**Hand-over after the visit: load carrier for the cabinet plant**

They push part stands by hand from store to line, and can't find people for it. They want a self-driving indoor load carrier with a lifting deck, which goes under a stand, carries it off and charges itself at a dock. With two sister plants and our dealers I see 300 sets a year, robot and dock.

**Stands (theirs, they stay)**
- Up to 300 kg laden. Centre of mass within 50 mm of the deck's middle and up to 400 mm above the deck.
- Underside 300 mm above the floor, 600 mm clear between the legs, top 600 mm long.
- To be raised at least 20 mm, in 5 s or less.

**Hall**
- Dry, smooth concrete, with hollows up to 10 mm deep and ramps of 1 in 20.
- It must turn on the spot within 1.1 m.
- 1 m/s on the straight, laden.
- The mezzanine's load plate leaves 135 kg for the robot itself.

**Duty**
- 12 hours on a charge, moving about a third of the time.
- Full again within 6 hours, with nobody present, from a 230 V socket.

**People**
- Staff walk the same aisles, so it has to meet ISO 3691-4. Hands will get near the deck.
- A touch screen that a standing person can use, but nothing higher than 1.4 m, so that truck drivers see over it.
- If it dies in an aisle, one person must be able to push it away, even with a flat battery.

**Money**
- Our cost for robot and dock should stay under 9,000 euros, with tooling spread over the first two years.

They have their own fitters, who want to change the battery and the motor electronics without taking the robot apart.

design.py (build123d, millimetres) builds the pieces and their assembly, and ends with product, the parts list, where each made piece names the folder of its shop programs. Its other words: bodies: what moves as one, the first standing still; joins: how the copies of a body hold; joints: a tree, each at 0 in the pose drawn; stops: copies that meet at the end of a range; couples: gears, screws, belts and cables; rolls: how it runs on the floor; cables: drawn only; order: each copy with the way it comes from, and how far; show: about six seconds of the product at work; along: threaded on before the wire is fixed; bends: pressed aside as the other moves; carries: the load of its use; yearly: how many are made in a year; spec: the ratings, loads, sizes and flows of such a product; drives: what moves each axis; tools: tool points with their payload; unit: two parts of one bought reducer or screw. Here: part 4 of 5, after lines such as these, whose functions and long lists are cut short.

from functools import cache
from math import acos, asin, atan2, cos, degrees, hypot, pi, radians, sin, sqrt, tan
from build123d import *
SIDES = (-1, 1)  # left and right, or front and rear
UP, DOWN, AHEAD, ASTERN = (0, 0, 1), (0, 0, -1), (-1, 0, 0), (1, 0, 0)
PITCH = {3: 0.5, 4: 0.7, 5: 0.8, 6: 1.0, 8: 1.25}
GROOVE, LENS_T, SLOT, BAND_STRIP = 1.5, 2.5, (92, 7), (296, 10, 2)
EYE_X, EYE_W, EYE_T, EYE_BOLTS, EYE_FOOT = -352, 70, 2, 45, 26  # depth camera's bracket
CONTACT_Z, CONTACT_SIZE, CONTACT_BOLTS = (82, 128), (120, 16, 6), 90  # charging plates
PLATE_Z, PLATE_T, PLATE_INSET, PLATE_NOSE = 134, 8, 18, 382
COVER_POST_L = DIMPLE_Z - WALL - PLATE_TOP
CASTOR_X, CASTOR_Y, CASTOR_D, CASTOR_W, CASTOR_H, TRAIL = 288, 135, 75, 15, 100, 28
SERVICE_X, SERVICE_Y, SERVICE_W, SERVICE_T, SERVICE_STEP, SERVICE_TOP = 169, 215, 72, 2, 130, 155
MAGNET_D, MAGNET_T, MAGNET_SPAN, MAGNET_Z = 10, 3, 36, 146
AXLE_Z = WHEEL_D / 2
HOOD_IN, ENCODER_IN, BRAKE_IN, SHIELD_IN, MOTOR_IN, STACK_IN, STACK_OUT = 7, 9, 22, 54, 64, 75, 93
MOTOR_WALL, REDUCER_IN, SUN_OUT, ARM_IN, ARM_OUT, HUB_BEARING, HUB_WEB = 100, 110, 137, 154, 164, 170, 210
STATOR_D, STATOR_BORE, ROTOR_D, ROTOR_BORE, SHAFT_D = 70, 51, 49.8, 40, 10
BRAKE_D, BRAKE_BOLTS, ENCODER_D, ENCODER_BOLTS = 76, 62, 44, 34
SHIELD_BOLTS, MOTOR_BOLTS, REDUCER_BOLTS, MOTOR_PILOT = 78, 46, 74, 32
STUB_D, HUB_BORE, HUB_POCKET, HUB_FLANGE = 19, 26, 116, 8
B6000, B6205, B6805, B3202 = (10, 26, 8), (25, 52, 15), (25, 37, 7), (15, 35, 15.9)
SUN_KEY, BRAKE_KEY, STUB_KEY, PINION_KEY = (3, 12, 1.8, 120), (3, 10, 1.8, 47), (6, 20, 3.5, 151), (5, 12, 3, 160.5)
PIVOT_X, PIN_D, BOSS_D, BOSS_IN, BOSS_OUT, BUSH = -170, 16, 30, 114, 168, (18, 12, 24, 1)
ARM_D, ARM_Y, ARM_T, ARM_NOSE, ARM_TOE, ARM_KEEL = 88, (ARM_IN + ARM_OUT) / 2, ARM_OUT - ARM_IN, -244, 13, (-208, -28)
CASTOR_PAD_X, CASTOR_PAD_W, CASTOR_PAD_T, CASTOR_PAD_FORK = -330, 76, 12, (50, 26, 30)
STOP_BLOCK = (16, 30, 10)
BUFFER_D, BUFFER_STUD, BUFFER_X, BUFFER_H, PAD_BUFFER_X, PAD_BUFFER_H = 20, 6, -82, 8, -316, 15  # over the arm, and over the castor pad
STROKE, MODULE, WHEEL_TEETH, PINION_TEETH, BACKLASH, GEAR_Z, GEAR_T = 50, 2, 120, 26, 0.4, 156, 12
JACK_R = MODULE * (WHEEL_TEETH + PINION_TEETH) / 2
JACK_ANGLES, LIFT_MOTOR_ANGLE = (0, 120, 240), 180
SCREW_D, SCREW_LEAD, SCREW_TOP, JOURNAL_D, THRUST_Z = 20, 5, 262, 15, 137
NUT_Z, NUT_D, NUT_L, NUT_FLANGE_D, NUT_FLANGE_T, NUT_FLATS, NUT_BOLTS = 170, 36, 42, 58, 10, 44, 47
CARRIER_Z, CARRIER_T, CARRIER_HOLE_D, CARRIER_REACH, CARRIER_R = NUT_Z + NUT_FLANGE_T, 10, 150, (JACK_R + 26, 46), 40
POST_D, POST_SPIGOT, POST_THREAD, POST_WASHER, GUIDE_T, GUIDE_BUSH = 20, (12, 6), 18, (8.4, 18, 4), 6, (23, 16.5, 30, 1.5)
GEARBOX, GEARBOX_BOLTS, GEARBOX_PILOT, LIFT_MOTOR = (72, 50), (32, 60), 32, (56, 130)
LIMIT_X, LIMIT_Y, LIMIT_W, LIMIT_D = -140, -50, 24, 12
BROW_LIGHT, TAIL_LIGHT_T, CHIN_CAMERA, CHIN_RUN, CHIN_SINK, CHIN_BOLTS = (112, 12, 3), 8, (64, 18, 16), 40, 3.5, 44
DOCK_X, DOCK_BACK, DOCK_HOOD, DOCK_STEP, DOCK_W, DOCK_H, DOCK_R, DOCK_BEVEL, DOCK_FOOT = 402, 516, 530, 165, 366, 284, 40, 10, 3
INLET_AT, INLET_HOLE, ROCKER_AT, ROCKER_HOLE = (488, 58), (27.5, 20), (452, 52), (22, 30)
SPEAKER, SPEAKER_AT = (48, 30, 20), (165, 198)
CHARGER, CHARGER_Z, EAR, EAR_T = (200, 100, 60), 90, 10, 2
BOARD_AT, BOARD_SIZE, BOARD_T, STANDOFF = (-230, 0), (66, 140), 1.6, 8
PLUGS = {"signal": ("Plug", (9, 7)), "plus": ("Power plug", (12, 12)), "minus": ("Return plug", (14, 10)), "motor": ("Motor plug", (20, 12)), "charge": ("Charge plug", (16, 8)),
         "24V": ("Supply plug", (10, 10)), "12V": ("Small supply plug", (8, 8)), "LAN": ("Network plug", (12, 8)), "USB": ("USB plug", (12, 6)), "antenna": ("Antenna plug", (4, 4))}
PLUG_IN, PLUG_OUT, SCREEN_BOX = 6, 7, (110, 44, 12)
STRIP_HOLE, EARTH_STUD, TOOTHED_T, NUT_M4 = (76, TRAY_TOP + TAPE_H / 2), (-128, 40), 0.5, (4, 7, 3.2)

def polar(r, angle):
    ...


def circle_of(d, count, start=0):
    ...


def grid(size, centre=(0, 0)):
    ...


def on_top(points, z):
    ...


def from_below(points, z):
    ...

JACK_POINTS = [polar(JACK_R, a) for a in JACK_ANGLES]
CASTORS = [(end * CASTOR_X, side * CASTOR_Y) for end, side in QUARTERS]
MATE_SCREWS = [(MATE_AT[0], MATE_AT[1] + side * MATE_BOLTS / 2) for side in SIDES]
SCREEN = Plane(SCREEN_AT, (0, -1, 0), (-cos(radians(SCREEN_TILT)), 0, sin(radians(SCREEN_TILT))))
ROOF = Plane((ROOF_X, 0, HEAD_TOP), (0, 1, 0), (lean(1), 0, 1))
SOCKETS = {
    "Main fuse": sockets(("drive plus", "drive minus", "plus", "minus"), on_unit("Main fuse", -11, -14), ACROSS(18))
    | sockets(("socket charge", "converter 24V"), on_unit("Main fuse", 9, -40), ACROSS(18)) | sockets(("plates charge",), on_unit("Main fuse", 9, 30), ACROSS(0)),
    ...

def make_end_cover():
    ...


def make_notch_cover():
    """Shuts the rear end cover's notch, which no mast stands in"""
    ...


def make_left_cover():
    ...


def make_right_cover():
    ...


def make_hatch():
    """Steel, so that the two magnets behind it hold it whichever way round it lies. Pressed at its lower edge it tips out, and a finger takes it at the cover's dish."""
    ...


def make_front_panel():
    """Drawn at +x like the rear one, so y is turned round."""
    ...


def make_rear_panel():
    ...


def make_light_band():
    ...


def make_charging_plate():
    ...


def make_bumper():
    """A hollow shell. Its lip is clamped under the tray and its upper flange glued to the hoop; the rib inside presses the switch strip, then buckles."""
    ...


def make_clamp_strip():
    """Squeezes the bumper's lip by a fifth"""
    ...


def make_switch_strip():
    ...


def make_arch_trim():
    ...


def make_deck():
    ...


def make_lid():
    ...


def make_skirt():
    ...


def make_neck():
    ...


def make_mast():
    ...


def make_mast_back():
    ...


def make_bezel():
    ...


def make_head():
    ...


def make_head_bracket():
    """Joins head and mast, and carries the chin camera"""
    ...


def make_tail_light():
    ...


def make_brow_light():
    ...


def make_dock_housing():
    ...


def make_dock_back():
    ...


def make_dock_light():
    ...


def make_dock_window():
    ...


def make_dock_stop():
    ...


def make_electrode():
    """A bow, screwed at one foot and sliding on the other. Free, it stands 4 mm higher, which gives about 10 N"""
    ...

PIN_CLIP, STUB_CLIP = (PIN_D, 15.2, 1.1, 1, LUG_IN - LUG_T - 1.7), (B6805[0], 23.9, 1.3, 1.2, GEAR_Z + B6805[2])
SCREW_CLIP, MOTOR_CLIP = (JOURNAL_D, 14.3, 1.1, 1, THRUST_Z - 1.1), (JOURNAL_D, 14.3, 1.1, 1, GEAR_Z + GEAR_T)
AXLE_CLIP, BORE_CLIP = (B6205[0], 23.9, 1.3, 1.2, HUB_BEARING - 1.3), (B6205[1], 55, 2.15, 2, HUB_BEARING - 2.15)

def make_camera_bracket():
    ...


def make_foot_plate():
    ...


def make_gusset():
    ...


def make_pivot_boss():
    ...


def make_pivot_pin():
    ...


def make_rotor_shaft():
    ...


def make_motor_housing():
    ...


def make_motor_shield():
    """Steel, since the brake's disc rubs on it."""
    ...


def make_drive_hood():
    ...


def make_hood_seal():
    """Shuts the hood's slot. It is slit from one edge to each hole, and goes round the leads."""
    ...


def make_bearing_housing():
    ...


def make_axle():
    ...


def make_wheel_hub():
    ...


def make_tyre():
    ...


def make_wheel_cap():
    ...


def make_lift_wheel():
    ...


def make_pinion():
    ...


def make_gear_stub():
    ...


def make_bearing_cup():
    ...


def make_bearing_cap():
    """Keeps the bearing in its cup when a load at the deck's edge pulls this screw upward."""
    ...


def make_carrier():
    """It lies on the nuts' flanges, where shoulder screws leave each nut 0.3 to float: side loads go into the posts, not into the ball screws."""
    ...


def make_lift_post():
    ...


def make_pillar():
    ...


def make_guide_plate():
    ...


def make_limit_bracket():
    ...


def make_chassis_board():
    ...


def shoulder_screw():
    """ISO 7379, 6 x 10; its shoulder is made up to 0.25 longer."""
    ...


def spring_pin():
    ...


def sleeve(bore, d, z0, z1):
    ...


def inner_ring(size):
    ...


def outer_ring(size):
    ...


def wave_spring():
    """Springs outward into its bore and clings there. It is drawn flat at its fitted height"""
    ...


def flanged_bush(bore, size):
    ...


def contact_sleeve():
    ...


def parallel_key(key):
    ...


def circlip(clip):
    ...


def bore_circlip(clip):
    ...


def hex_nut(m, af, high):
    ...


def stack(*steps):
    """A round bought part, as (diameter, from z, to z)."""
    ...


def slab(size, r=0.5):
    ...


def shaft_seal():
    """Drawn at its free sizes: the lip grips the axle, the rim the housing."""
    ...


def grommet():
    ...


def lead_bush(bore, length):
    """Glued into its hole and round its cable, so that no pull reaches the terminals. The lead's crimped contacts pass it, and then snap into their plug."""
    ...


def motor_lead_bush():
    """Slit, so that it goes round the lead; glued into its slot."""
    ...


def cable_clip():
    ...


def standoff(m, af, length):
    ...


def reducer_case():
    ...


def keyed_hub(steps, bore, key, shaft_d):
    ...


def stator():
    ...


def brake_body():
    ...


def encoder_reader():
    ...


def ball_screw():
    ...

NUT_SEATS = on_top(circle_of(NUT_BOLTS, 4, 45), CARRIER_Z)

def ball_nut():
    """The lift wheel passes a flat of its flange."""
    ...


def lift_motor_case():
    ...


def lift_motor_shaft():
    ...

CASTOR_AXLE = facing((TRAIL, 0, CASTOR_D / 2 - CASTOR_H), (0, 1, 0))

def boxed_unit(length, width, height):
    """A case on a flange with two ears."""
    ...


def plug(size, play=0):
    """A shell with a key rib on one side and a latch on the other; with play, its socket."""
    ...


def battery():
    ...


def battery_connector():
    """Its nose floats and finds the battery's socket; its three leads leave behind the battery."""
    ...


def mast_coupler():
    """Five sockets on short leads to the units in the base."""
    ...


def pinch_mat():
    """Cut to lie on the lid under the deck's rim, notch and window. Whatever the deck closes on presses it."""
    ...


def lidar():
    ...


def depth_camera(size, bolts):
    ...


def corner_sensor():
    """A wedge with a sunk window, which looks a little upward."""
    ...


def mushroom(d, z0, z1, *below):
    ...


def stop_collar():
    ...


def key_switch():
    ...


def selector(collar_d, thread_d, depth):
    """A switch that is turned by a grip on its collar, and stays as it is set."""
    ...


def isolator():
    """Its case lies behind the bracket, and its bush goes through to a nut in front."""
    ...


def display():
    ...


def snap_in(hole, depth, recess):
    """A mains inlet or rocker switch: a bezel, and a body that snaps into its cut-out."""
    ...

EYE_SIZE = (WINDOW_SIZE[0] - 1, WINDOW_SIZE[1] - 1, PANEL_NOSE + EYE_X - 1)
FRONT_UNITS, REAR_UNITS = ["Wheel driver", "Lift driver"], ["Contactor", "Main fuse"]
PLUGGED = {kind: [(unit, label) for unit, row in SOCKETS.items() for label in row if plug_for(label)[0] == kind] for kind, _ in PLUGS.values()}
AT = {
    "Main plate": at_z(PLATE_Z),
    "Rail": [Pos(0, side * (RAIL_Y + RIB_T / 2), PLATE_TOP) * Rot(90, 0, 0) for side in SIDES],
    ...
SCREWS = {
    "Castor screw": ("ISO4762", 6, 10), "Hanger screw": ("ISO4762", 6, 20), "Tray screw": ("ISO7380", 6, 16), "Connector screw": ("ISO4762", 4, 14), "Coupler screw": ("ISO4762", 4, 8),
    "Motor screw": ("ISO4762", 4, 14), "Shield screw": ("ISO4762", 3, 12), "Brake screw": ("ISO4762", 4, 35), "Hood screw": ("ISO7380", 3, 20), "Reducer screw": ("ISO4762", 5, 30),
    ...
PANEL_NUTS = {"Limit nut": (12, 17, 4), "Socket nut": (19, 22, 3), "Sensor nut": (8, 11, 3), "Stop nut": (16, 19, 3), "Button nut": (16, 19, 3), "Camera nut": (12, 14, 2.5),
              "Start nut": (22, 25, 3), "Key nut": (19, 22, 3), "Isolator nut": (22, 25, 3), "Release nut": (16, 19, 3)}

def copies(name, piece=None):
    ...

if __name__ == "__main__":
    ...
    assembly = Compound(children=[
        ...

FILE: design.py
        *copies("Pivot boss", make_pivot_boss()),  # Pivot boss
        *copies("Pivot pin", make_pivot_pin()),  # Pivot pin
        *copies("Pivot bush", flanged_bush(PIN_D, BUSH)),  # Pivot bush
        *copies("Pin circlip", circlip(PIN_CLIP)),  # Pin circlip
        *copies("Buffer", stack((BUFFER_D, 0, BUFFER_H), (6, -BUFFER_STUD, 0))),  # Buffer
        *copies("Pad buffer", stack((BUFFER_D, 0, PAD_BUFFER_H), (6, -BUFFER_STUD, 0))),  # Pad buffer
        *copies("Reducer case", reducer_case()),  # Reducer case
        *copies("Reducer input", keyed_hub([(21.8, REDUCER_IN + 3, SUN_OUT)], SHAFT_D + 0.04, SUN_KEY, SHAFT_D)),  # Reducer input
        *copies("Reducer output", keyed_hub([(35.8, SUN_OUT + 0.2, ARM_OUT - 3)], STUB_D, STUB_KEY, STUB_D)),  # Reducer output
        *copies("Motor housing", make_motor_housing()),  # Motor housing
        *copies("Stator", stator()),  # Stator
        *copies("Rotor", sleeve(ROTOR_BORE, ROTOR_D, STACK_IN, STACK_OUT)),  # Rotor
        *copies("Rotor shaft", make_rotor_shaft()),  # Rotor shaft
        *copies("Motor shield", make_motor_shield()),  # Motor shield
        *copies("Brake", brake_body()),  # Brake
        *copies("Brake disc", keyed_hub([(18, SHIELD_IN - 14, SHIELD_IN - 1), (52, SHIELD_IN - 5.5, SHIELD_IN - 0.1)], SHAFT_D + 0.04, BRAKE_KEY, SHAFT_D)),  # Brake disc
        *copies("Encoder reader", encoder_reader()),  # Encoder reader
        *copies("Encoder ring", sleeve(8, 20.4, ENCODER_IN + 4, BRAKE_IN - 1)),  # Encoder ring
        *copies("Drive hood", make_drive_hood()),  # Drive hood
        *copies("Hood seal", make_hood_seal()),  # Hood seal
        *copies("Bearing housing", make_bearing_housing()),  # Bearing housing
        *copies("Axle", make_axle()),  # Axle
        *copies("Axle circlip", circlip(AXLE_CLIP)),  # Axle circlip
        *copies("Bore circlip", bore_circlip(BORE_CLIP)),  # Bore circlip
        *copies("Wheel hub", make_wheel_hub()),  # Wheel hub
        *copies("Tyre", make_tyre()),  # Tyre
        *copies("Wheel cap", make_wheel_cap()),  # Wheel cap
        *copies("Motor bearing inner", inner_ring(B6000)),  # Motor bearing inner
        *copies("Motor bearing outer", outer_ring(B6000)),  # Motor bearing outer
        *copies("Wheel bearing inner", inner_ring(B6205)),  # Wheel bearing inner
        *copies("Wheel bearing outer", outer_ring(B6205)),  # Wheel bearing outer
        *copies("Shaft seal", shaft_seal()),  # Shaft seal
        *copies("Wave spring", wave_spring()),  # Wave spring
        *copies("Motor lead bush", motor_lead_bush()),  # Motor lead bush
        *copies("Lead bush", lead_bush(4, 2.8)),  # Lead bush
        *copies("Sun key", parallel_key(SUN_KEY)),  # Sun key
        *copies("Brake key", parallel_key(BRAKE_KEY)),  # Brake key
        *copies("Stub key", parallel_key(STUB_KEY)),  # Stub key
        *copies("Motor screw"),  # Motor screw
        *copies("Shield screw"),  # Shield screw
        *copies("Brake screw"),  # Brake screw
        *copies("Hood screw"),  # Hood screw
        *copies("Reducer screw"),  # Reducer screw
        *copies("Hub screw"),  # Hub screw
        *copies("Cap screw"),  # Cap screw
        *copies("Gear stub", make_gear_stub()),  # Gear stub
        *copies("Stub screw"),  # Stub screw
        *copies("Lift wheel", make_lift_wheel()),  # Lift wheel
        *copies("Gear bearing inner", inner_ring(B6805)),  # Gear bearing inner
        *copies("Gear bearing outer", outer_ring(B6805)),  # Gear bearing outer
        *copies("Stub circlip", circlip(STUB_CLIP)),  # Stub circlip
        *copies("Bearing cup", make_bearing_cup()),  # Bearing cup
        *copies("Bearing cap", make_bearing_cap()),  # Bearing cap
        *copies("Clock pin", spring_pin()),  # Clock pin
        *copies("Cup screw"),  # Cup screw
        *copies("Rest screw"),  # Rest screw
        *copies("Top stop screw"),  # Top stop screw
        *copies("Lock nut", hex_nut(6, 10, 5.2)),  # Lock nut
        *copies("Thrust bearing inner", sleeve(B3202[0], 24.4, 0, B3202[2])),  # Thrust bearing inner
        *copies("Thrust bearing outer", sleeve(25, B3202[1], 0, B3202[2])),  # Thrust bearing outer
        *copies("Ball screw", ball_screw()),  # Ball screw
        *copies("Ball nut", ball_nut()),  # Ball nut
        *copies("Nut screw", shoulder_screw()),  # Nut screw
        *copies("Pinion", make_pinion()),  # Pinion
        *copies("Pinion key", parallel_key(PINION_KEY)),  # Pinion key
        *copies("Jack circlip", circlip(SCREW_CLIP)),  # Jack circlip
        *copies("Lift motor", lift_motor_case()),  # Lift motor
        *copies("Lift motor shaft", lift_motor_shaft()),  # Lift motor shaft
        *copies("Gearbox screw"),  # Gearbox screw
        *copies("Carrier", make_carrier()),  # Carrier
        *copies("Lift post", make_lift_post()),  # Lift post
        *copies("Post washer", sleeve(*POST_WASHER[:2], 0, POST_WASHER[2])),  # Post washer
        *copies("Post screw"),  # Post screw
        *copies("Pillar", make_pillar()),  # Pillar
        *copies("Pillar screw"),  # Pillar screw
        *copies("Guide plate", make_guide_plate()),  # Guide plate
        *copies("Guide bush", flanged_bush(POST_D + 0.05, GUIDE_BUSH)),  # Guide bush
        *copies("Guide screw"),  # Guide screw
        *copies("Limit bracket", make_limit_bracket()),  # Limit bracket
        *copies("Limit screw"),  # Limit screw
        *copies("Limit switch", stack((LIMIT_D, -24, 12), (17, 0, 4))),  # Limit switch
        *copies("Limit nut"),  # Limit nut
        *copies("Deck", make_deck()),  # Deck
        *copies("Deck screw"),  # Deck screw
        *copies("Wheel driver"),  # Wheel driver
        *copies("Lift driver"),  # Lift driver
        *copies("Contactor"),  # Contactor
        *copies("Main fuse"),  # Main fuse
        *copies("Computer"),  # Computer
        *copies("Ethernet switch"),  # Ethernet switch
        *copies("Safety relay"),  # Safety relay
        *copies("Converter"),  # Converter
        *copies("Release unit"),  # Release unit
        *copies("Grommet", grommet()),  # Grommet
        *copies("Speaker", boxed_unit(*SPEAKER)),  # Speaker
        *copies("Battery", battery()),  # Battery
        *copies("Battery connector", battery_connector()),  # Battery connector
        *copies("Connector screw"),  # Connector screw
        *copies("Mast coupler", mast_coupler()),  # Mast coupler
        *copies("Coupler screw"),  # Coupler screw
        *copies("Bay screw"),  # Bay screw
        *copies("Cable clip", cable_clip()),  # Cable clip
        *copies("Driver screw"),  # Driver screw
        *copies("Contactor screw"),  # Contactor screw
        *copies("Unit screw"),  # Unit screw
        *copies("Standoff", standoff(3, 5.5, STANDOFF)),  # Standoff
        *copies("Chassis board", make_chassis_board()),  # Chassis board
        *copies("Board screw"),  # Board screw
        *copies("Lidar", lidar()),  # Lidar
        *copies("Camera bracket", make_camera_bracket()),  # Camera bracket
        *copies("Front depth camera", depth_camera(EYE_SIZE, EYE_BOLTS)),  # Front depth camera
        *copies("Camera screw"),  # Camera screw
        *copies("Plug", plug(PLUGS["signal"][1])),  # Plug
        *copies("Power plug", plug(PLUGS["plus"][1])),  # Power plug
        *copies("Return plug", plug(PLUGS["minus"][1])),  # Return plug
        *copies("Motor plug", plug(PLUGS["motor"][1])),  # Motor plug
        *copies("Charge plug", plug(PLUGS["charge"][1])),  # Charge plug
        *copies("Supply plug", plug(PLUGS["24V"][1])),  # Supply plug
        *copies("Small supply plug", plug(PLUGS["12V"][1])),  # Small supply plug
        *copies("Network plug", plug(PLUGS["LAN"][1])),  # Network plug
        *copies("USB plug", plug(PLUGS["USB"][1])),  # USB plug
        *copies("Antenna plug", plug(PLUGS["antenna"][1])),  # Antenna plug
        *copies("Charge socket", stack((23, 0, 9), (19, -18, 0))),  # Charge socket
        *copies("Socket nut"),  # Socket nut
        *copies("Isolator", isolator()),  # Isolator
        *copies("Isolator nut"),  # Isolator nut
        *copies("Release switch", selector(19, 16, 26)),  # Release switch
        *copies("Release nut"),  # Release nut
        *copies("Front panel", make_front_panel()),  # Front panel
        *copies("Rear panel", make_rear_panel()),  # Rear panel
        *copies("Light band", make_light_band()),  # Light band
        *copies("Band strip", slab(BAND_STRIP)),  # Band strip
        *copies("Corner sensor", corner_sensor()),  # Corner sensor
        *copies("Sensor nut"),  # Sensor nut
        *copies("Stop button", mushroom(30, 11, 21, (22, 9, 11), (16, -28, 9))),  # Stop button
        *copies("Stop collar", stop_collar()),  # Stop collar
        *copies("Stop nut"),  # Stop nut
        *copies("Panel button", mushroom(19, 0, 3, (16, -24, 0))),  # Panel button
        *copies("Button nut"),  # Button nut
        *copies("Camera", mushroom(16, 0, 1.5, (12, -18, 0))),  # Camera
        *copies("Camera nut"),  # Camera nut
        *copies("Charging plate", make_charging_plate()),  # Charging plate
        *copies("Contact sleeve", contact_sleeve()),  # Contact sleeve
        *copies("Contact screw"),  # Contact screw
        *copies("Spring washer", sleeve(4.3, 9, 0, 0.5)),  # Spring washer
        *copies("Panel screw"),  # Panel screw
        *copies("End cover", make_end_cover()),  # End cover
        *copies("Leg screw"),  # Leg screw
        *copies("Cover post", standoff(4, 7, COVER_POST_L)),  # Cover post
        *copies("Cover top screw"),  # Cover top screw
        *copies("Notch cover", make_notch_cover()),  # Notch cover
        *copies("Left cover", make_left_cover()),  # Left cover
        *copies("Right cover", make_right_cover()),  # Right cover
        *copies("Cover screw"),  # Cover screw
        *copies("Hatch", make_hatch()),  # Hatch
        *copies("Magnet", stack((MAGNET_D, 0, MAGNET_T))),  # Magnet
        *copies("Arch trim", make_arch_trim()),  # Arch trim
        *copies("Trim screw"),  # Trim screw
        *copies("Switch strip", make_switch_strip()),  # Switch strip
        *copies("Bumper", make_bumper()),  # Bumper
        *copies("Clamp strip", make_clamp_strip()),  # Clamp strip
        *copies("Clamp screw"),  # Clamp screw
        *copies("Lid", make_lid()),  # Lid
        *copies("Skirt", make_skirt()),  # Skirt
        *copies("Neck", make_neck()),  # Neck
        *copies("Lid screw"),  # Lid screw
        *copies("Pinch mat", pinch_mat()),  # Pinch mat
        *copies("Foot plate", make_foot_plate()),  # Foot plate
        *copies("Gusset", make_gusset()),  # Gusset
        *copies("Foot screw"),  # Foot screw
        *copies("Mast", make_mast()),  # Mast
        *copies("Mast screw"),  # Mast screw
        *copies("Mast back", make_mast_back()),  # Mast back
        *copies("Back screw"),  # Back screw
        *copies("Head", make_head()),  # Head
        *copies("Boss insert", sleeve(4, 5, -6, 0)),  # Boss insert
        *copies("Head bracket", make_head_bracket()),  # Head bracket
        *copies("Bracket screw"),  # Bracket screw
        *copies("Bezel", make_bezel()),  # Bezel
        *copies("Bezel insert", sleeve(3, 4, -5, 0)),  # Bezel insert
        *copies("Bezel screw"),  # Bezel screw
        *copies("Screen", display()),  # Screen
        *copies("Chin camera", depth_camera(CHIN_CAMERA, CHIN_BOLTS)),  # Chin camera
        *copies("Chin screw"),  # Chin screw
        *copies("Start button", mushroom(40, 16, 21, (18, 13, 16))),  # Start button
        *copies("Start body", stack((28, 0, 4), (24, 4, 13), (22, -28, 0))),  # Start body
        *copies("Start nut"),  # Start nut
        *copies("Top camera", mushroom(30, 0, 1.5, (12, -18, 0))),  # Top camera
        *copies("Key switch", key_switch()),  # Key switch
        *copies("Key nut"),  # Key nut
        *copies("Antenna", slab((50, 12, 1))),  # Antenna
        *copies("Brow light", make_brow_light()),  # Brow light
        *copies("Tail light", make_tail_light()),  # Tail light
        *copies("Light strip", slab((80, 5, 2))),  # Light strip
        *copies("Dock housing", make_dock_housing()),  # Dock housing
        *copies("Dock back", make_dock_back()),  # Dock back
        *copies("Dock light", make_dock_light()),  # Dock light
        *copies("Dock window", make_dock_window()),  # Dock window
        *copies("Dock screw"),  # Dock screw
        *copies("Dock washer", sleeve(6.4, 18, 0, 1.6)),  # Dock washer
        *copies("Dock stop", make_dock_stop()),  # Dock stop
        *copies("Dock stop screw"),  # Dock stop screw
        *copies("Electrode", make_electrode()),  # Electrode
        *copies("Electrode screw"),  # Electrode screw
        *copies("Electrode nut", hex_nut(*NUT_M4)),  # Electrode nut
        *copies("Charger", boxed_unit(*CHARGER)),  # Charger
        *copies("Charger screw"),  # Charger screw
        *copies("Charger washer", sleeve(4.3, 8, 0, TOOTHED_T)),  # Charger washer
        *copies("Charger nut", hex_nut(*NUT_M4)),  # Charger nut
        *copies("Earth screw"),  # Earth screw
        *copies("Earth washer", sleeve(4.3, 8, 0, TOOTHED_T)),  # Earth washer
        *copies("Earth nut", hex_nut(*NUT_M4)),  # Earth nut
        *copies("Mains inlet", snap_in(INLET_HOLE, 20, 16)),  # Mains inlet
        *copies("Mains switch", snap_in(ROCKER_HOLE, 20, 0.6)),  # Mains switch
        *copies("Front foot", stack((12, -4, 0))),  # Front foot
        *copies("Rear foot", stack((12, -3, 0))),  # Rear foot
    ])


# ---------------------------------------------------------------- the product

def names(name, *numbers):
    return [f"{name}-{k}" for k in numbers or range(1, len(AT[name]) + 1)]


def share(name, k, of=2):
    """The numbers of the copies that belong to the k-th side, end or corner."""
    count = len(AT[name]) // of
    return range(count * (k - 1) + 1, count * k + 1)


def shared(k, *kinds, of=2):
    return [copy for name in kinds for copy in names(name, *share(name, k, of))]


def every(*kinds):
    return [copy for name in kinds for copy in names(name)]


def put(what, way=None, travel=60):
    return {"put": what, **({"from": list(way), "travel": travel} if way else {})}


def fit(name, numbers=(), travel=45, sense=1):
    """Steps that bring each copy in along its own z."""
    ways = {}
    for k in numbers or range(1, len(AT[name]) + 1):
        ways.setdefault(tuple(round(sense * v, 4) + 0 for v in AT[name][k - 1].z_axis.direction), []).append(f"{name}-{k}")
    return [put(together, way, travel) for way, together in ways.items()]


def plugs(*units):
    """The plugs that sit in these units, as kind and number."""
    return [(kind, k) for kind, used in PLUGGED.items() for k, (unit, _) in enumerate(used, 1) if unit in units]


# Plugs that go in later than their unit, since their lead's other end isn't there before; and their way on to the open, where they can't come straight
LATE = {"open tail": ([("Main fuse", "minus"), ("Main fuse", "drive minus"), ("Main fuse", "converter 24V"), ("Contactor", "drive plus")], [[140, 0, 0]]),
        "empty bay": ([("Contactor", "coil"), ("Isolator", "battery plus")], [[-10, 40, 0], [0, 0, -90]]),
        "front panel": ([("Safety relay", "front stop"), ("Computer", "camera USB")], []), "rear panel": ([("Computer", "left sensor"), ("Computer", "right sensor")], []),
        "plates": ([("Main fuse", "plates charge")], [[140, 0, 0]]), "lid": ([("Safety relay", "mat")], [[0, 120, 0]])}


def plug_up(chosen, way_on=()):
    steps = [step for kind, used in PLUGGED.items() for numbers in [[k for k, socket in enumerate(used, 1) if socket in chosen]] if numbers for step in fit(kind, numbers, PLUG_IN + 2)]
    return [{"put": step["put"], "path": [[20 * c for c in step["from"]], *way_on]} for step in steps] if way_on else steps


def plug_in(*units):
    return plug_up({(unit, label) for unit in units for label in SOCKETS[unit]}.difference(*(late for late, _ in LATE.values())))


def group(name, steps, way, travel, first=()):
    """First are the steps that are done while it is held that far off its place."""
    return [{"group": name, "steps": steps}, *first, put(["@" + name], way, travel)]


def thread(d, start, end, male=False, pitch=None):
    return {"male": male, "d": d, "pitch": pitch or PITCH.get(d, 1), "from": list(start), "to": list(end)}


def tapped(d, depth, places):
    return [thread(d, place.position, (place * Pos(0, 0, -depth)).position) for place in places]


def barrel(d, length):
    return [thread(d, (0, 0, 0), (0, 0, -length), True, 1)]


def made(name, material, finish, **more):
    return {name: {"folder": name.lower().replace(" ", "_"), "material": material, "finish": finish, **more}}


def bought(name, sold_as, material=None, finish=None, grams=None, **more):
    given = {"material": material, "finish": finish, "grams": grams}
    return {name: {"bought": sold_as, **{k: v for k, v in given.items() if v}, **more}}


STEEL, C45, FREE, ALU, SHEET_ALU = "mild steel S235", "steel C45", "free-cutting steel 11SMnPb30", "aluminium 6061-T6", "aluminium 5052-H32"
BLACK, DARK, ORANGE, ZINC, GLOW = "#1c1c1e paint", "#38383a paint", "#f07d1e paint", "zinc steel", "#22e68c plastic"
DARK_PLASTIC, BLACK_PLASTIC, WHITE = "#38383a plastic", "#141416 plastic", "#f2f2f2 plastic"
REDUCER = "two-stage planetary reducer 86 mm, 20:1, hollow input 10 and output 19, 50 N m rated, 100 N m peak"
MOTOR = "frameless brushless motor 70 x 18, bore 40, 24 V 400 W, 1.25 N m at 3000 rpm, 3.5 N m peak, Hall sensors"
BRAKE, ENCODER = "spring-applied brake 2 N m, 24 V 15 W, bore 10, 76 x 32", "magnetic encoder ring and reader 20, bore 8, 8192 steps, 5 V"
BALL_SCREW, THRUST = "ball screw 20 x 5, thread 94 long, end machined, with nut 36 x 42 and tapped flange 58 x 44, 11 kN", "double-row angular contact bearing 3202-2RS, 15 x 35 x 15.9"
LIFT_GEARMOTOR = "brushless worm gear motor 24 V 120 W, 180 rpm, 4.5 N m, with encoder and spring-applied brake 6 N m at the output"
CASTOR = "heavy twin-wheel swivel castor, top plate 80 x 70, two wheels 75 x 15 polyurethane, 150 kg"
STOP, START = "emergency stop button 16 mm, 30 mm head, twist release, 2 NC, 24 V 3 A", "mushroom push button 22 mm, 40 mm head, 2 NO, 24 V 3 A"

PIECES = {}

for entry in [
    *[made(name, STEEL, BLACK) for name in ("Main plate", "Rail", "Rib", "Cover bracket", "Panel bracket", "Stool", "Pivot lug", "Front tray", "Rear tray", "Driver plate", "Hoop", "Service bracket",
                                            "Jack pad", "Stop block", "Clamp strip", "Swing arm", "Pivot boss", "Castor pad", "Foot plate", "Gusset", "Camera bracket", "Limit bracket", "Head bracket", "Carrier")],
    *[made(name, FREE, ZINC) for name in ("Hanger", "Pillar", "Gear stub", "Bearing cup", "Bearing cap")],
    *[made(name, C45, "blackened steel") for name in ("Pivot pin", "Rotor shaft", "Axle", "Motor shield", "Lift wheel", "Pinion")], made("Lift post", C45, "chrome"),
    *[made(name, ALU, "aluminium") for name in ("Motor housing", "Bearing housing", "Wheel hub", "Guide plate", "Dock stop")],
    made("Drive hood", "PA6-GF30", BLACK_PLASTIC), made("Hood seal", "rubber EPDM", "black rubber"), made("Tyre", "TPU", "black rubber"), made("Wheel cap", ALU, "#28282a paint"),
    made("Deck", STEEL, DARK), *[made(name, SHEET_ALU, DARK) for name in ("Lid", "Skirt", "Neck")],
    *[made(name, SHEET_ALU, ORANGE) for name in ("Left cover", "Right cover")], made("Hatch", STEEL, ORANGE), *[made(name, "ABS", "#f07d1e plastic") for name in ("End cover", "Notch cover")],
    made("Front panel", "ABS", DARK_PLASTIC), made("Rear panel", "ABS V0", DARK_PLASTIC), made("Light band", "PC", GLOW), made("Charging plate", "brass C360", "nickel"),
    made("Bumper", "rubber EPDM", "black rubber"), made("Arch trim", "rubber EPDM", "black rubber"),
    made("Mast", "aluminium 6063-T6", DARK), made("Mast back", "aluminium 6063-T6", "#2c2c2e paint"), made("Head", "PC-ABS", DARK_PLASTIC), made("Bezel", "PC-ABS", DARK_PLASTIC),
    *[made(name, "acrylic", GLOW) for name in ("Brow light", "Tail light", "Dock light")], made("Chassis board", "FR4", "green"),
    made("Dock housing", "ABS V0", WHITE), made("Dock back", "steel DC01", "white paint"), made("Dock window", "acrylic", DARK_PLASTIC),
    made("Electrode", "phosphor bronze", "nickel", flexible=True),
    *[bought(name, f"{standard} M{m}x{length}", finish="blackened steel") for name, (standard, m, length) in SCREWS.items()],
    *[bought(name, f"panel nut M{m} x 1", "brass", "nickel", threads=[thread(m, (0, 0, 0), (0, 0, high), pitch=1)]) for name, (m, af, high) in PANEL_NUTS.items()],
    *[bought(f"{name} bearing {ring}", f"BEARING {size}") for name, size in (("Motor", 6000), ("Wheel", 6205), ("Gear", 6805)) for ring in ("inner", "outer")],
    *[bought(f"Thrust bearing {ring}", THRUST, "bearing steel", "bright steel", grams) for ring, grams in (("inner", 24), ("outer", 42))],
    *[bought(name, f"parallel key DIN 6885 A {key[0]} x {key[0]} x {key[1]}", C45, "bright steel")
      for name, key in (("Sun key", SUN_KEY), ("Brake key", BRAKE_KEY), ("Stub key", STUB_KEY), ("Pinion key", PINION_KEY))],
    *[bought(name, f"external circlip DIN 471 {clip[0]} x {clip[3]}", "spring steel", "blackened steel", flexible=True)
      for name, clip in (("Pin circlip", PIN_CLIP), ("Stub circlip", STUB_CLIP), ("Jack circlip", SCREW_CLIP), ("Axle circlip", AXLE_CLIP))],
    bought("Bore circlip", f"internal circlip DIN 472 {BORE_CLIP[0]} x {BORE_CLIP[3]}", "spring steel", "blackened steel", flexible=True),
    bought("Pivot bush", "flanged plain bush 16 x 18 x 12, PTFE-lined bronze", "bronze", "bronze"), bought("Guide bush", "flanged plain bush 20 x 23 x 16.5, PTFE-lined bronze", "bronze", "bronze"),
    bought("Post washer", "thick washer 8.4 x 18 x 4", STEEL, ZINC),
    bought("Nut screw", "shoulder screw 6 x 10, M5, ISO 7379, 12.9", "alloy steel 12.9", "blackened steel", 6, threads=[thread(5, (0, 0, -2.4), (0, 0, -9.5), True)]),
    bought("Clock pin", "slotted spring pin ISO 8752 3 x 16", "spring steel", "blackened steel", flexible=True),
    *[bought(name, f"rubber buffer {BUFFER_D} x {high} with M6 x {BUFFER_STUD} stud", "rubber", "black rubber", grams, threads=[thread(6, (0, 0, 0), (0, 0, -BUFFER_STUD), True)])
      for name, high, grams in (("Buffer", BUFFER_H, 9), ("Pad buffer", PAD_BUFFER_H, 12))],
    bought("Castor plate", CASTOR, STEEL, ZINC, 220), bought("Castor fork", CASTOR, STEEL, ZINC, 260), bought("Castor wheel", CASTOR, "polyurethane", "black rubber", 125),
    bought("Reducer case", REDUCER, "steel", "blackened steel", 1250, threads=tapped(4, 11, from_below(circle_of(MOTOR_BOLTS, 4, 45), REDUCER_IN)) + tapped(5, 14, on_top(circle_of(REDUCER_BOLTS, 6), ARM_IN))),
    bought("Reducer input", REDUCER, "steel", "bright steel", 55), bought("Reducer output", REDUCER, "steel", "bright steel", 160),
    bought("Stator", MOTOR, "laminated silicon steel and copper", "copper", 274), bought("Rotor", MOTOR, "steel ring with neodymium magnets", "nickel", 100),
    bought("Brake", BRAKE, STEEL, ZINC, 597, threads=tapped(3, 7, from_below(circle_of(ENCODER_BOLTS, 2, 90), BRAKE_IN))), bought("Brake disc", BRAKE, "steel hub with linings", "black", 53),
    bought("Encoder reader", ENCODER, "PBT-GF30", BLACK_PLASTIC, 22), bought("Encoder ring", ENCODER, "steel", "nickel", 14),
    bought("Ball screw", BALL_SCREW, "bearing steel", "bright steel", 270), bought("Ball nut", BALL_SCREW, "bearing steel", "grey steel", 290, threads=tapped(5, NUT_FLANGE_T, NUT_SEATS)),
    bought("Lift motor", LIFT_GEARMOTOR, "aluminium", "grey paint", 2100, threads=tapped(5, 12, on_top(grid(GEARBOX_BOLTS), PLATE_Z))),
    bought("Lift motor shaft", LIFT_GEARMOTOR, "steel", "bright steel", 120),
    bought("Limit switch", "inductive proximity switch M12, 4 mm, 10 to 30 V, NPN", "brass", "nickel", 25, threads=barrel(12, 20)),
    bought("Battery", "lithium-ion battery 25.2 V 60 Ah, 60 A, 140 A peak, with fuse, protection board, CAN and thermistor; it gives current only while its enable contact is held low", "steel", BLACK, 9500),
    bought("Battery connector", "floating blind-mate battery connector, 2 x 75 A and 4 signal contacts, with leads", "PBT-GF30", BLACK_PLASTIC, 60, threads=tapped(4, 8, on_top(MATE_SCREWS, PLATE_Z))),
    bought("Isolator", "battery isolator switch, M22 bush, one pole, 48 V 100 A, 250 A peak, with plug sockets", "PBT-GF30", "#d81e1e plastic", 90, threads=[thread(22, (0, 0, 5), (0, 0, -SERVICE_T), True, 1)]),
    bought("Release switch", "selector switch 16 mm, two positions, latching, 2 NO and 2 NC, 24 V 3 A", "PA6", BLACK_PLASTIC, 16, threads=barrel(16, 12)),
    bought("Release unit", "brake release unit 24 V 30 W with its own 20 Wh standby battery, charger, protection board and thermistor", "aluminium", "grey", 230),
    bought("Mast coupler", "bulkhead coupler with leads: three signal sockets, one for 12 V 5 A and one RJ45", "PBT-GF30", BLACK_PLASTIC, 40),
    bought("Wheel driver", "two-channel servo driver 24 V, 2 x 20 A, 60 A peak, CAN, safe torque off, separate supply for logic and brakes, encoder outputs, "
           "fused 15 A outlet, and a release input that feeds the brakes through diodes", "aluminium", "black", 430),
    bought("Lift driver", "servo driver 24 V 8 A, 20 A peak, CAN, safe torque off, separate supply for logic, inhibit input for each direction", "aluminium", "black", 150),
    bought("Contactor", "DC contactor 80 A, coil 24 V 3 W, mirror contact", "PBT-GF30", BLACK_PLASTIC, 200),
    bought("Main fuse", "fuse and distribution block 32 V, two poles, 60 A main fuse, 10 and 20 A branch fuses, two charge inputs with ideal diodes and signature resistors", "PBT-GF30", BLACK_PLASTIC, 140),
    bought("Computer", "passively cooled navigation computer 12 V 25 W with inertial unit, CAN, audio and a 12 V outlet", "aluminium", "grey", 650),
    bought("Ethernet switch", "Ethernet switch, 5 ports, 12 V 2 W", "steel", "grey paint", 90),
    bought("Safety relay", "configurable two-channel safety relay 24 V 3 W for stop buttons, switch strips, mats and scanners, with monitored manual reset, "
           "speed and direction monitor for two encoders, field selection outputs and delayed outputs", "PA6", "yellow plastic", 150),
    bought("Converter", "DC converter 24 V to 12 V, 8 A, with remote on and 24 V feed-through", "aluminium", "aluminium", 160), bought("Speaker", "boxed speaker 8 ohm 10 W", "ABS", BLACK_PLASTIC, 45),
    *[bought(name, f"hexagon standoff M{m} x {length}, male and female", "brass", "nickel", threads=[thread(m, (0, 0, 0), (0, 0, -2 * m), True), thread(m, (0, 0, length), (0, 0, length - 2 * m))])
      for name, m, length in (("Standoff", 3, STANDOFF), ("Cover post", 4, COVER_POST_L))],
    bought("Lidar", "2D lidar, 270 degrees, 25 m, 24 V 4 W, Ethernet, with six protective fields chosen by two of four inputs, and two safety outputs", "PC", BLACK_PLASTIC, 190),
    *[bought(name, f"depth camera {size[0]} mm, USB 5 V 2 W", "aluminium", "black", 55, threads=tapped(3, 7, from_below([(side * bolts / 2, 0) for side in SIDES], -size[2])))
      for name, size, bolts in (("Front depth camera", EYE_SIZE, EYE_BOLTS), ("Chin camera", CHIN_CAMERA, CHIN_BOLTS))],
    bought("Camera", "barrel camera M12, USB 5 V 1 W", "aluminium", "black", 12, threads=barrel(12, 12)),
    bought("Top camera", "barrel camera M12 with infrared ring, USB 5 V 1.5 W", "aluminium", "#505054 paint", 16, threads=barrel(12, 12)),
    bought("Corner sensor", "time-of-flight distance sensor, M8 stem, 12 V 0.2 W, CAN", "PC", BLACK_PLASTIC, 5, threads=barrel(8, 9)),
    bought("Stop button", STOP, "PA6", "#d81e1e plastic", 22, threads=barrel(16, 12)), bought("Stop collar", STOP, "PA6", "#f5c518 plastic", 5),
    bought("Start button", START, "aluminium", "#4cd65a paint", 15), bought("Start body", START, "zinc", "chrome", 50, threads=barrel(22, 12)),
    bought("Panel button", "metal push button 16 mm, 1 NO, 24 V 2 A", "stainless steel 304", "chrome", 18, threads=barrel(16, 12)),
    bought("Key switch", "key switch 19 mm, 1 NO, 24 V 2 A", "zinc", "chrome", 40, threads=barrel(19, 12)),
    bought("Charge socket", "circular socket 19 mm, 2 poles, 30 V 20 A, keyed", "zinc", "nickel", 30, threads=barrel(19, 10)),
    bought("Screen", "10.1 inch touch panel computer 1280 x 800 with cover glass, wireless card and USB ports, 12 V 10 W", "glass", "#060607 plastic", 520),
    bought("Antenna", "adhesive antenna 2.4 and 5 GHz", "FR4", "black", 2), bought("Band strip", "RGB LED strip 12 V 3 W, common anode, four leads", "FR4", "white", 6), bought("Light strip", "green LED strip 12 V 0.5 W", "FR4", "white", 1),
    bought("Switch strip", "ribbon switch 14 x 3 with 8k2 end resistor, 24 V", "rubber", "yellow plastic", 55), bought("Magnet", f"MAGNET {MAGNET_D}x{MAGNET_T}"),
    bought("Pinch mat", "self-adhesive switch mat, 2 thick, cut to outline, with 8k2 end resistor, 24 V, trips at 25 N", "rubber", "black rubber"),
    bought("Bezel insert", "INSERT M3x5"), bought("Boss insert", "INSERT M4x6"), bought("Electrode nut", "ISO4032 M4"), bought("Earth nut", "ISO4032 M4"),
    bought("Dock washer", "large washer 6.4 x 18 x 1.6", STEEL, ZINC), *[bought(name, "toothed lock washer DIN 6798 4.3 x 8", "spring steel", ZINC) for name in ("Earth washer", "Charger washer")],
    bought("Shaft seal", "radial shaft seal 32 x 42 x 4", "rubber NBR", "black rubber"), bought("Grommet", "cable grommet, hole 28, wall 8, bore 22", "rubber EPDM", "black rubber"),
    bought("Contact sleeve", "flanged spacer sleeve 4.3 x 7 x 3, flange 12 x 1.5, tinned", "brass", "tin"), bought("Lock nut", "ISO4032 M6"), bought("Charger nut", "ISO4032 M4"), bought("Spring washer", "DIN137 M4"),
    bought("Wave spring", "split wave spring that clings in a 26 bore, 2.5 free, 40 N at 1", "spring steel", "blackened steel", flexible=True), bought("Cable clip", "snap-in cable saddle 19 x 19 with a hinged top, hole 6.5, wall 6", "PA6", BLACK_PLASTIC),
    bought("Motor lead bush", "slit slide-in cable bush, slot 14, bore 9", "rubber CR", "black rubber"), bought("Lead bush", "cable bush, hole 6, bore 4", "rubber CR", "black rubber"),
    bought("Plug", "keyed latching signal plug, 2 mm pitch, 8 poles, 3 A", "PA6", "#e8e4d8 plastic", 2), bought("Small supply plug", "keyed latching plug, 3 mm pitch, 4 poles, 2 x 5 A", "PA6", BLACK_PLASTIC, 2),
    bought("Supply plug", "keyed latching plug, 4.2 mm pitch, 4 poles, 2 x 10 A", "PA6", WHITE, 3), bought("Charge plug", "polarised latching plug, 2 poles, 30 A", "PA6", "#f5c518 plastic", 4),
    bought("Power plug", "latching single-pole plug, 75 A, red, keyed for plus", "PA6", "#d81e1e plastic", 5), bought("Return plug", "latching single-pole plug, 75 A, black, keyed for minus", "PA6", BLACK_PLASTIC, 5),
    bought("Motor plug", "keyed latching hybrid plug, 3 x 30 A (60 A peak) and 8 signal poles", "PA6", "#f07d1e plastic", 8), bought("Network plug", "RJ45 plug", "PC", "#3c78d8 plastic", 2),
    bought("USB plug", "latching USB-C plug", "PVC", BLACK_PLASTIC, 2), bought("Antenna plug", "snap-on coaxial plug MMCX", "brass", "gold", 1),
    bought("Front foot", "FOOT 12x4"), bought("Rear foot", "FOOT 12x3"),
    bought("Charger", "enclosed battery charger 230 V to 29.4 V 15 A, with fuse, fixed mains lead and earth lead; its output is a 5 V probe until it finds the signature resistor", "aluminium", "aluminium", 1500),
    bought("Mains inlet", "IEC 60320 C14 inlet, snap-in, 250 V 10 A", "PA6", BLACK_PLASTIC, 12), bought("Mains switch", "rocker switch, two poles, snap-in, 250 V 16 A", "PA6", "#e4e4e4 plastic", 14),
]:
    PIECES.update(entry)

LEFT_RIGHT = {1: "left", 2: "right"}
CORNERS = {1: "front left", 2: "front right", 3: "rear left", 4: "rear right"}
TWINS = [(where, twin) for where in CORNERS.values() for twin in (where, f"{where} twin")]
BODIES = {"frame": ["Main plate-1"]}
for k, side in LEFT_RIGHT.items():
    BODIES[f"{side} arm"] = shared(k, "Swing arm", "Pivot boss", "Pivot bush", "Castor pad", "Reducer case", "Motor housing", "Stator", "Motor shield", "Brake", "Encoder reader", "Drive hood",
                                   "Hood seal", "Bearing housing", "Shaft seal", "Wave spring", "Motor lead bush", "Motor bearing outer", "Wheel bearing outer", "Bore circlip",
                                   "Motor screw", "Shield screw", "Brake screw", "Hood screw", "Reducer screw") + shared(k, "Castor plate", "Castor screw", of=4)
    BODIES[f"{side} wheel"] = shared(k, "Axle", "Reducer output", "Wheel bearing inner", "Axle circlip", "Stub key", "Wheel hub", "Tyre", "Hub screw", "Wheel cap", "Cap screw")
    BODIES[f"{side} rotor"] = shared(k, "Rotor shaft", "Rotor", "Reducer input", "Motor bearing inner", "Sun key", "Brake key", "Brake disc", "Encoder ring")
for k, where in CORNERS.items():
    BODIES[f"{where} fork"] = names("Castor fork", k)
for k, (_, twin) in enumerate(TWINS, 1):
    BODIES[f"{twin} castor"] = names("Castor wheel", k)
BODIES["deck"] = every("Deck", "Deck screw", "Carrier", "Lift post", "Post washer", "Post screw", "Ball nut", "Nut screw", "Top stop screw") + names("Lock nut", *range(4, 8))
for k in (1, 2, 3):
    BODIES[f"screw {k}"] = [f"{name}-{k}" for name in ("Ball screw", "Pinion", "Pinion key", "Thrust bearing inner", "Jack circlip")]
BODIES["dock"] = every("Dock housing", "Dock back", "Dock light", "Dock window", "Dock screw", "Electrode", "Electrode screw", "Electrode nut", "Charger", "Charger screw", "Mains inlet",
                       "Mains switch", "Front foot", "Rear foot") + every("Dock washer", "Dock stop", "Dock stop screw", "Charger washer", "Charger nut", "Earth screw", "Earth washer", "Earth nut")
BODIES["dock"] += shared(2, "Contact sleeve", "Spring washer") + names("Hanger", *range(9, 13)) + ["Light strip-3"] + [f"{kind}-{k}" for kind, k in plugs("Charger")]
BODIES["lift wheel"] = every("Lift wheel", "Gear bearing outer")
BODIES["lift motor"] = ["Lift motor shaft-1", "Pinion-4", "Pinion key-4", "Jack circlip-4"]


def swing_to(reach, height):
    """The angle at which a corner of the rocker, so far from the pivot and so high above it, meets the stop block."""
    return degrees(asin((PLATE_Z - STOP_BLOCK[2] - AXLE_Z) / hypot(reach, height)) - atan2(height, reach))


BUMP = degrees(asin((PLATE_Z - ARM_D / 2 - AXLE_Z) / -PIVOT_X))
DROOP = -swing_to(PIVOT_X - CASTOR_PAD_X, CASTOR_H + CASTOR_PAD_T - AXLE_Z)
TURNS_PER_MM = 360 / SCREW_LEAD
TRIP = 1000


def hinge(name, on, moves, at, axis, **more):
    return {"name": name, "type": "hinge", "on": on, "moves": moves, "at": list(at), "axis": list(axis), **more}


# The deck closes to 4 mm over the pinch mat, which leaves room for 1.2 of sag at its ends under 300 kg, for the coats, and for 1 of unflatness each in deck and lid.
# A finger there presses the mat, and the deck stops within 1 mm
JOINTS = [{"name": "lift", "type": "slide", "on": "frame", "moves": "deck", "at": [*JACK_POINTS[0], CARRIER_Z], "axis": list(UP), "range": [0, STROKE]},
          hinge("lift wheel", "frame", "lift wheel", (0, 0, GEAR_Z), UP), hinge("lift motor", "frame", "lift motor", (*polar(JACK_R, LIFT_MOTOR_ANGLE), GEAR_Z), UP),
          *[hinge(f"screw {k}", "frame", f"screw {k}", (*at, GEAR_Z), UP) for k, at in enumerate(JACK_POINTS, 1)]]
JOINTS.append({"name": "undock", "type": "slide", "on": "frame", "moves": "dock", "at": [DOCK_X, 0, CONTACT_Z[0]], "axis": list(ASTERN), "range": [0, TRIP], "loose": True})
for way, side in zip(SIDES, LEFT_RIGHT.values()):
    JOINTS += [hinge(f"{side} swing", "frame", f"{side} arm", (PIVOT_X, way * ARM_IN, AXLE_Z), (0, -1, 0), range=[DROOP, BUMP]),
               hinge(f"{side} wheel", f"{side} arm", f"{side} wheel", (0, way * HUB_WEB, AXLE_Z), (0, -1, 0)),
               hinge(f"{side} rotor", f"{side} arm", f"{side} rotor", (0, way * STACK_IN, AXLE_Z), (0, -1, 0))]
for (x, y), where, on in zip(CASTORS, CORNERS.values(), ("left arm", "right arm", "frame", "frame")):
    JOINTS.append(hinge(f"{where} swivel", on, f"{where} fork", (x, y, CASTOR_H), UP))
for (where, twin), place in zip(TWINS, AT["Castor wheel"]):
    JOINTS.append(hinge(f"{twin} roll", f"{where} fork", f"{twin} castor", (place * CASTOR_AXLE).position, (0, -1, 0)))


def joined(kind, some, others):
    """Each of some with the one other, or each with its own."""
    return [[a, others[k * len(others) // len(some)], kind] for k, a in enumerate(some)]


JOINS = [
    # MAG fillet welds on the steel, TIG stitches on the lid
    *joined("weld", every("Rail", "Rib", "Cover bracket", "Panel bracket", "Stool", "Pivot lug", "Stop block"), names("Main plate")),
    *[join for kind in ("Hoop", "Jack pad") for join in joined("weld", names(kind), every("Front tray", "Rear tray"))],
    ["Service bracket-1", "Rear tray-1", "weld"], *joined("weld", names("Gusset"), names("Foot plate")),
    *joined("weld", names("Pivot boss"), names("Swing arm")), *joined("weld", names("Castor pad"), names("Swing arm")), *joined("weld", every("Skirt", "Neck"), names("Lid")),
    *joined("press", names("Pivot bush"), names("Pivot boss")), *joined("press", names("Guide bush"), names("Guide plate")),
    *joined("glue", names("Stator"), names("Motor housing")), *joined("glue", names("Rotor"), names("Rotor shaft")), *joined("glue", names("Encoder ring"), names("Rotor shaft")),
    *joined("press", names("Motor bearing inner"), names("Rotor shaft")), *joined("press", names("Wheel bearing inner"), names("Axle")),
    *joined("press", names("Wheel bearing outer"), names("Bearing housing")), *joined("press", names("Shaft seal"), names("Bearing housing")),
    *joined("glue", names("Motor lead bush"), names("Motor housing")), *joined("glue", names("Hood seal"), names("Drive hood")), *joined("glue", names("Lead bush"), names("Hoop")),
    *joined("snap", names("Cable clip"), names("Rail")), *joined("snap", names("Grommet"), names("Main plate")), *joined("overmould", names("Tyre"), names("Wheel hub")),
    *joined("press", names("Thrust bearing outer"), names("Bearing cup")), *joined("press", names("Wave spring"), names("Motor shield")),
    *joined("snap", names("Pin circlip"), names("Pivot pin")), *joined("snap", names("Axle circlip"), names("Axle")), *joined("snap", names("Bore circlip"), names("Bearing housing")),
    ["Notch cover-1", "End cover-2", "glue"],
    ["Gear bearing outer-1", "Lift wheel-1", "press"], ["Gear bearing inner-1", "Gear stub-1", "press"],
    *joined("press", names("Clock pin"), every("Bearing cup", "Gear stub")), *joined("press", names("Clock pin", 1, 2, 3), names("Bearing cap")),
    *joined("glue", names("Light band"), every("Front panel", "Rear panel")), *joined("glue", names("Band strip"), every("Front panel", "Rear panel")),
    *joined("glue", names("Switch strip"), names("Hoop")), *joined("glue", names("Bumper"), names("Hoop")), ["Pinch mat-1", "Lid-1", "glue"],
    *joined("glue", names("Magnet"), names("Service bracket")), *joined("magnet", names("Magnet"), names("Hatch")),
    *joined("press", names("Boss insert"), names("Head")), *joined("glue", every("Antenna", "Tail light"), names("Head")),
    *joined("press", names("Bezel insert"), names("Bezel")), *joined("glue", every("Screen", "Brow light"), names("Bezel")),
    *joined("glue", names("Light strip"), every("Bezel", "Tail light", "Dock housing")),
    *joined("glue", every("Dock light", "Dock window", "Front foot", "Rear foot"), names("Dock housing")), *joined("snap", every("Mains inlet", "Mains switch"), names("Dock housing")),
    *[[f"{kind}-{k}", f"{unit}-1", "snap"] for unit in SOCKETS for kind, k in plugs(unit)],
]


def castor_steps(k):
    return [put(shared(k, "Castor plate", "Castor fork", "Castor wheel", of=4), DOWN), *fit("Castor screw", share("Castor screw", k, 4))]


def drive_steps(k):
    """One rocker with its drive, wheel and castor, built on the bench and pinned under the frame."""
    out, inward, side = (0, SIDES[k - 1], 0), (0, -SIDES[k - 1], 0), LEFT_RIGHT[k]
    one = lambda *kinds: shared(k, *kinds)
    own = lambda name, **how: fit(name, share(name, k), **how)
    rings = lambda name, n: [f"{name} bearing {ring}-{2 * k - 2 + n}" for ring in ("inner", "outer")]
    rotor = [put(one("Rotor shaft")), put(one("Rotor"), inward, 90), put(rings("Motor", 1), out), put(rings("Motor", 2), inward, 70), *own("Sun key"), *own("Brake key")]
    motor = [put(one("Reducer case", "Reducer input", "Reducer output")), put(one("Motor housing"), inward), *own("Motor screw"), put(one("Stator"), inward),
             *group(f"{side} rotor set", rotor, inward, 90), *group(f"{side} shield", [put(one("Motor shield")), put(one("Wave spring"), out, 20)], inward, 60), *own("Shield screw"),
             put(one("Brake", "Brake disc"), inward), *own("Brake screw"),
             put(one("Encoder ring", "Encoder reader"), inward), put(one("Drive hood"), inward), *own("Hood screw"),
             *own("Motor lead bush"), put(one("Hood seal"), AHEAD, 20)]
    hub = [put(one("Bearing housing")), put(rings("Wheel", 1), inward), put(rings("Wheel", 2), inward), *own("Bore circlip"), put(one("Shaft seal"), out),
           put(one("Axle"), out, 80), *own("Axle circlip"), *own("Stub key")]
    arm = [put(one("Swing arm")), put(one("Pivot boss"), inward), put(one("Castor pad"), AHEAD), *own("Pivot bush"), *castor_steps(k), *group(f"{side} motor", motor, inward, 40),
           *group(f"{side} hub", hub, out, 50), *own("Reducer screw"), *group(f"{side} tyre", [put(one("Wheel hub")), put(one("Tyre")) | {"in_place": "poured"}], out, 50),
           *own("Hub screw"), put(one("Wheel cap"), out), *own("Cap screw")]
    return [*group(f"{side} drive", arm, DOWN, 130), *own("Pivot pin", travel=90), *own("Pin circlip", travel=10)]


def panel_steps(k):
    out, inward = (SIDES[k - 1], 0, 0), (-SIDES[k - 1], 0, 0)
    steps = [put([("Front panel-1", "Rear panel-1")[k - 1]]), put(names("Light band", k), out), put(names("Band strip", k), inward),
             *fit("Corner sensor", share("Corner sensor", k)), *fit("Sensor nut", share("Sensor nut", k), 15)]
    if k == 1:
        steps += [put(["Stop button-1", "Stop collar-1"], out), *fit("Stop nut", [1]), *fit("Panel button"), *fit("Button nut"), *fit("Camera", [1]), *fit("Camera nut", [1])]
    else:
        steps += [*fit("Charging plate"), *fit("Contact sleeve", range(1, 5)), *fit("Spring washer", range(1, 5)), *fit("Contact screw")]
    name = ("front panel", "rear panel")[k - 1]
    return [*group(name, steps, out, 90, plug_up(*LATE["plates"]) if k == 2 else ()), *fit("Panel screw", share("Panel screw", k)), *plug_up(*LATE[name])]


def screw_steps(k):
    """One ball screw with its pinion and bearing. The spring pin holds the cap on the cup, and clocks both to the main plate."""
    steps = [put([f"Ball screw-{k}", f"Ball nut-{k}"]), *fit("Pinion key", [k], 10), *fit("Pinion", [k], sense=-1), *fit("Bearing cap", [k], sense=-1),
             put([f"Thrust bearing inner-{k}", f"Thrust bearing outer-{k}"], DOWN), *fit("Jack circlip", [k]), *fit("Bearing cup", [k], sense=-1), *fit("Clock pin", [k], sense=-1)]
    return [*group(f"screw unit {k}", steps, UP, 60), *fit("Cup screw", share("Cup screw", k, 3))]


# Each nut is run down onto a 2 mm gauge on its pinion before the lift wheel drops into mesh, which times the three screws.
# The guide plate finds its place on the posts, and only then are its pillars screwed tight from below
JACK_STEPS = [*group("stub", [put(names("Gear stub")), *fit("Clock pin", [4], sense=-1)], UP, 60), *fit("Stub screw"), *[step for k in (1, 2, 3) for step in screw_steps(k)],
              *group("lift wheel", [put(names("Lift wheel")), put(every("Gear bearing inner", "Gear bearing outer"), DOWN)], UP, 130), *fit("Stub circlip"),
              put(names("Limit bracket"), UP), *fit("Limit screw"), *fit("Limit switch", travel=40), *fit("Limit nut"),
              *group("carrier", [put(names("Carrier")), *fit("Lock nut", range(4, 8)), *fit("Top stop screw"), *fit("Lift post"), *fit("Post washer"), *fit("Post screw")], UP, 110), *fit("Nut screw"),
              *group("guide", [put(names("Guide plate")), *fit("Guide bush"), *fit("Pillar", sense=-1), *fit("Guide screw")], UP, 140), *fit("Pillar screw")]
FRONT_TRAY_STEPS = [put(names("Front tray")), put(["Hoop-1"], UP), put(names("Jack pad", 1, 2), DOWN), put(["Switch strip-1"], AHEAD, 280), *fit("Lead bush", [1]),
                    *group("front eye", [put(names("Camera bracket")), *fit("Front depth camera"), *fit("Camera screw")], UP, 60), *fit("Driver screw", (5, 6))]
REAR_TRAY_STEPS = [put(names("Rear tray")), put(["Hoop-2"], UP), put(names("Service bracket"), UP), put(names("Jack pad", 3, 4), DOWN), put(["Switch strip-2"], ASTERN, 280), *fit("Lead bush", [2]),
                   *fit("Magnet"), *fit("Charge socket"), *fit("Socket nut"), *fit("Release switch"), *fit("Release nut"), *fit("Isolator", sense=-1), *fit("Isolator nut"),
                   put(every(*REAR_UNITS), UP), *fit("Contactor screw"), *plug_in("Isolator", *REAR_UNITS)]
DRIVER_STEPS = [put(names("Driver plate")), put(every(*FRONT_UNITS), UP), *fit("Driver screw", range(1, 5)), *plug_in(*FRONT_UNITS)]
SCREEN_STEPS = [put(names("Bezel")), *fit("Bezel insert"), *fit("Brow light"), *fit("Light strip", [1]), *fit("Screen"), *plug_in("Screen")]
HEAD_STEPS = [put(names("Head")), *fit("Boss insert"), *fit("Antenna", travel=20),
              *group("chin", [put(names("Head bracket")), *fit("Chin camera"), *fit("Chin screw")], ASTERN, 120), *fit("Bracket screw"),
              *group("screen", SCREEN_STEPS, SCREEN.z_dir, 40), *fit("Bezel screw"),
              put(["Stop button-2", "Stop collar-2"], ROOF.z_dir), put(every("Start button", "Start body"), ROOF.z_dir), *fit("Top camera"), *fit("Key switch"),
              *fit("Stop nut", [2]), *fit("Start nut"), *fit("Camera nut", [3]), *fit("Key nut"), *group("tail", [put(names("Tail light")), *fit("Light strip", [2])], ASTERN, 30)]
# The first nut clamps the inlet's earth wire to the stud, the second the charger's
DOCK_BACK_STEPS = [put(names("Dock back")), *fit("Charger"), *fit("Charger washer", (1, 2)), *fit("Charger screw"), *fit("Charger washer", (3, 4)), *fit("Charger nut"),
                   *fit("Earth screw"), *[step for k in (1, 2) for name in ("Earth washer", "Earth nut") for step in fit(name, [k])], *plug_in("Charger")]
DOCK_STEPS = [put(names("Dock housing")), *fit("Dock light"), *fit("Light strip", [3], 20), *fit("Dock window"), *fit("Electrode"), *fit("Electrode screw"),
              *fit("Contact sleeve", range(5, 9)), *fit("Spring washer", range(5, 9)), *fit("Electrode nut"),
              *fit("Mains inlet"), *fit("Mains switch"), *fit("Hanger", range(9, 13), 140), *fit("Dock washer"), *fit("Dock screw", (1, 2)), *fit("Dock stop"), *fit("Dock stop screw"),
              *group("dock back", DOCK_BACK_STEPS, ASTERN, 120), *fit("Dock screw", range(3, 7)), put(every("Front foot", "Rear foot"), DOWN)]
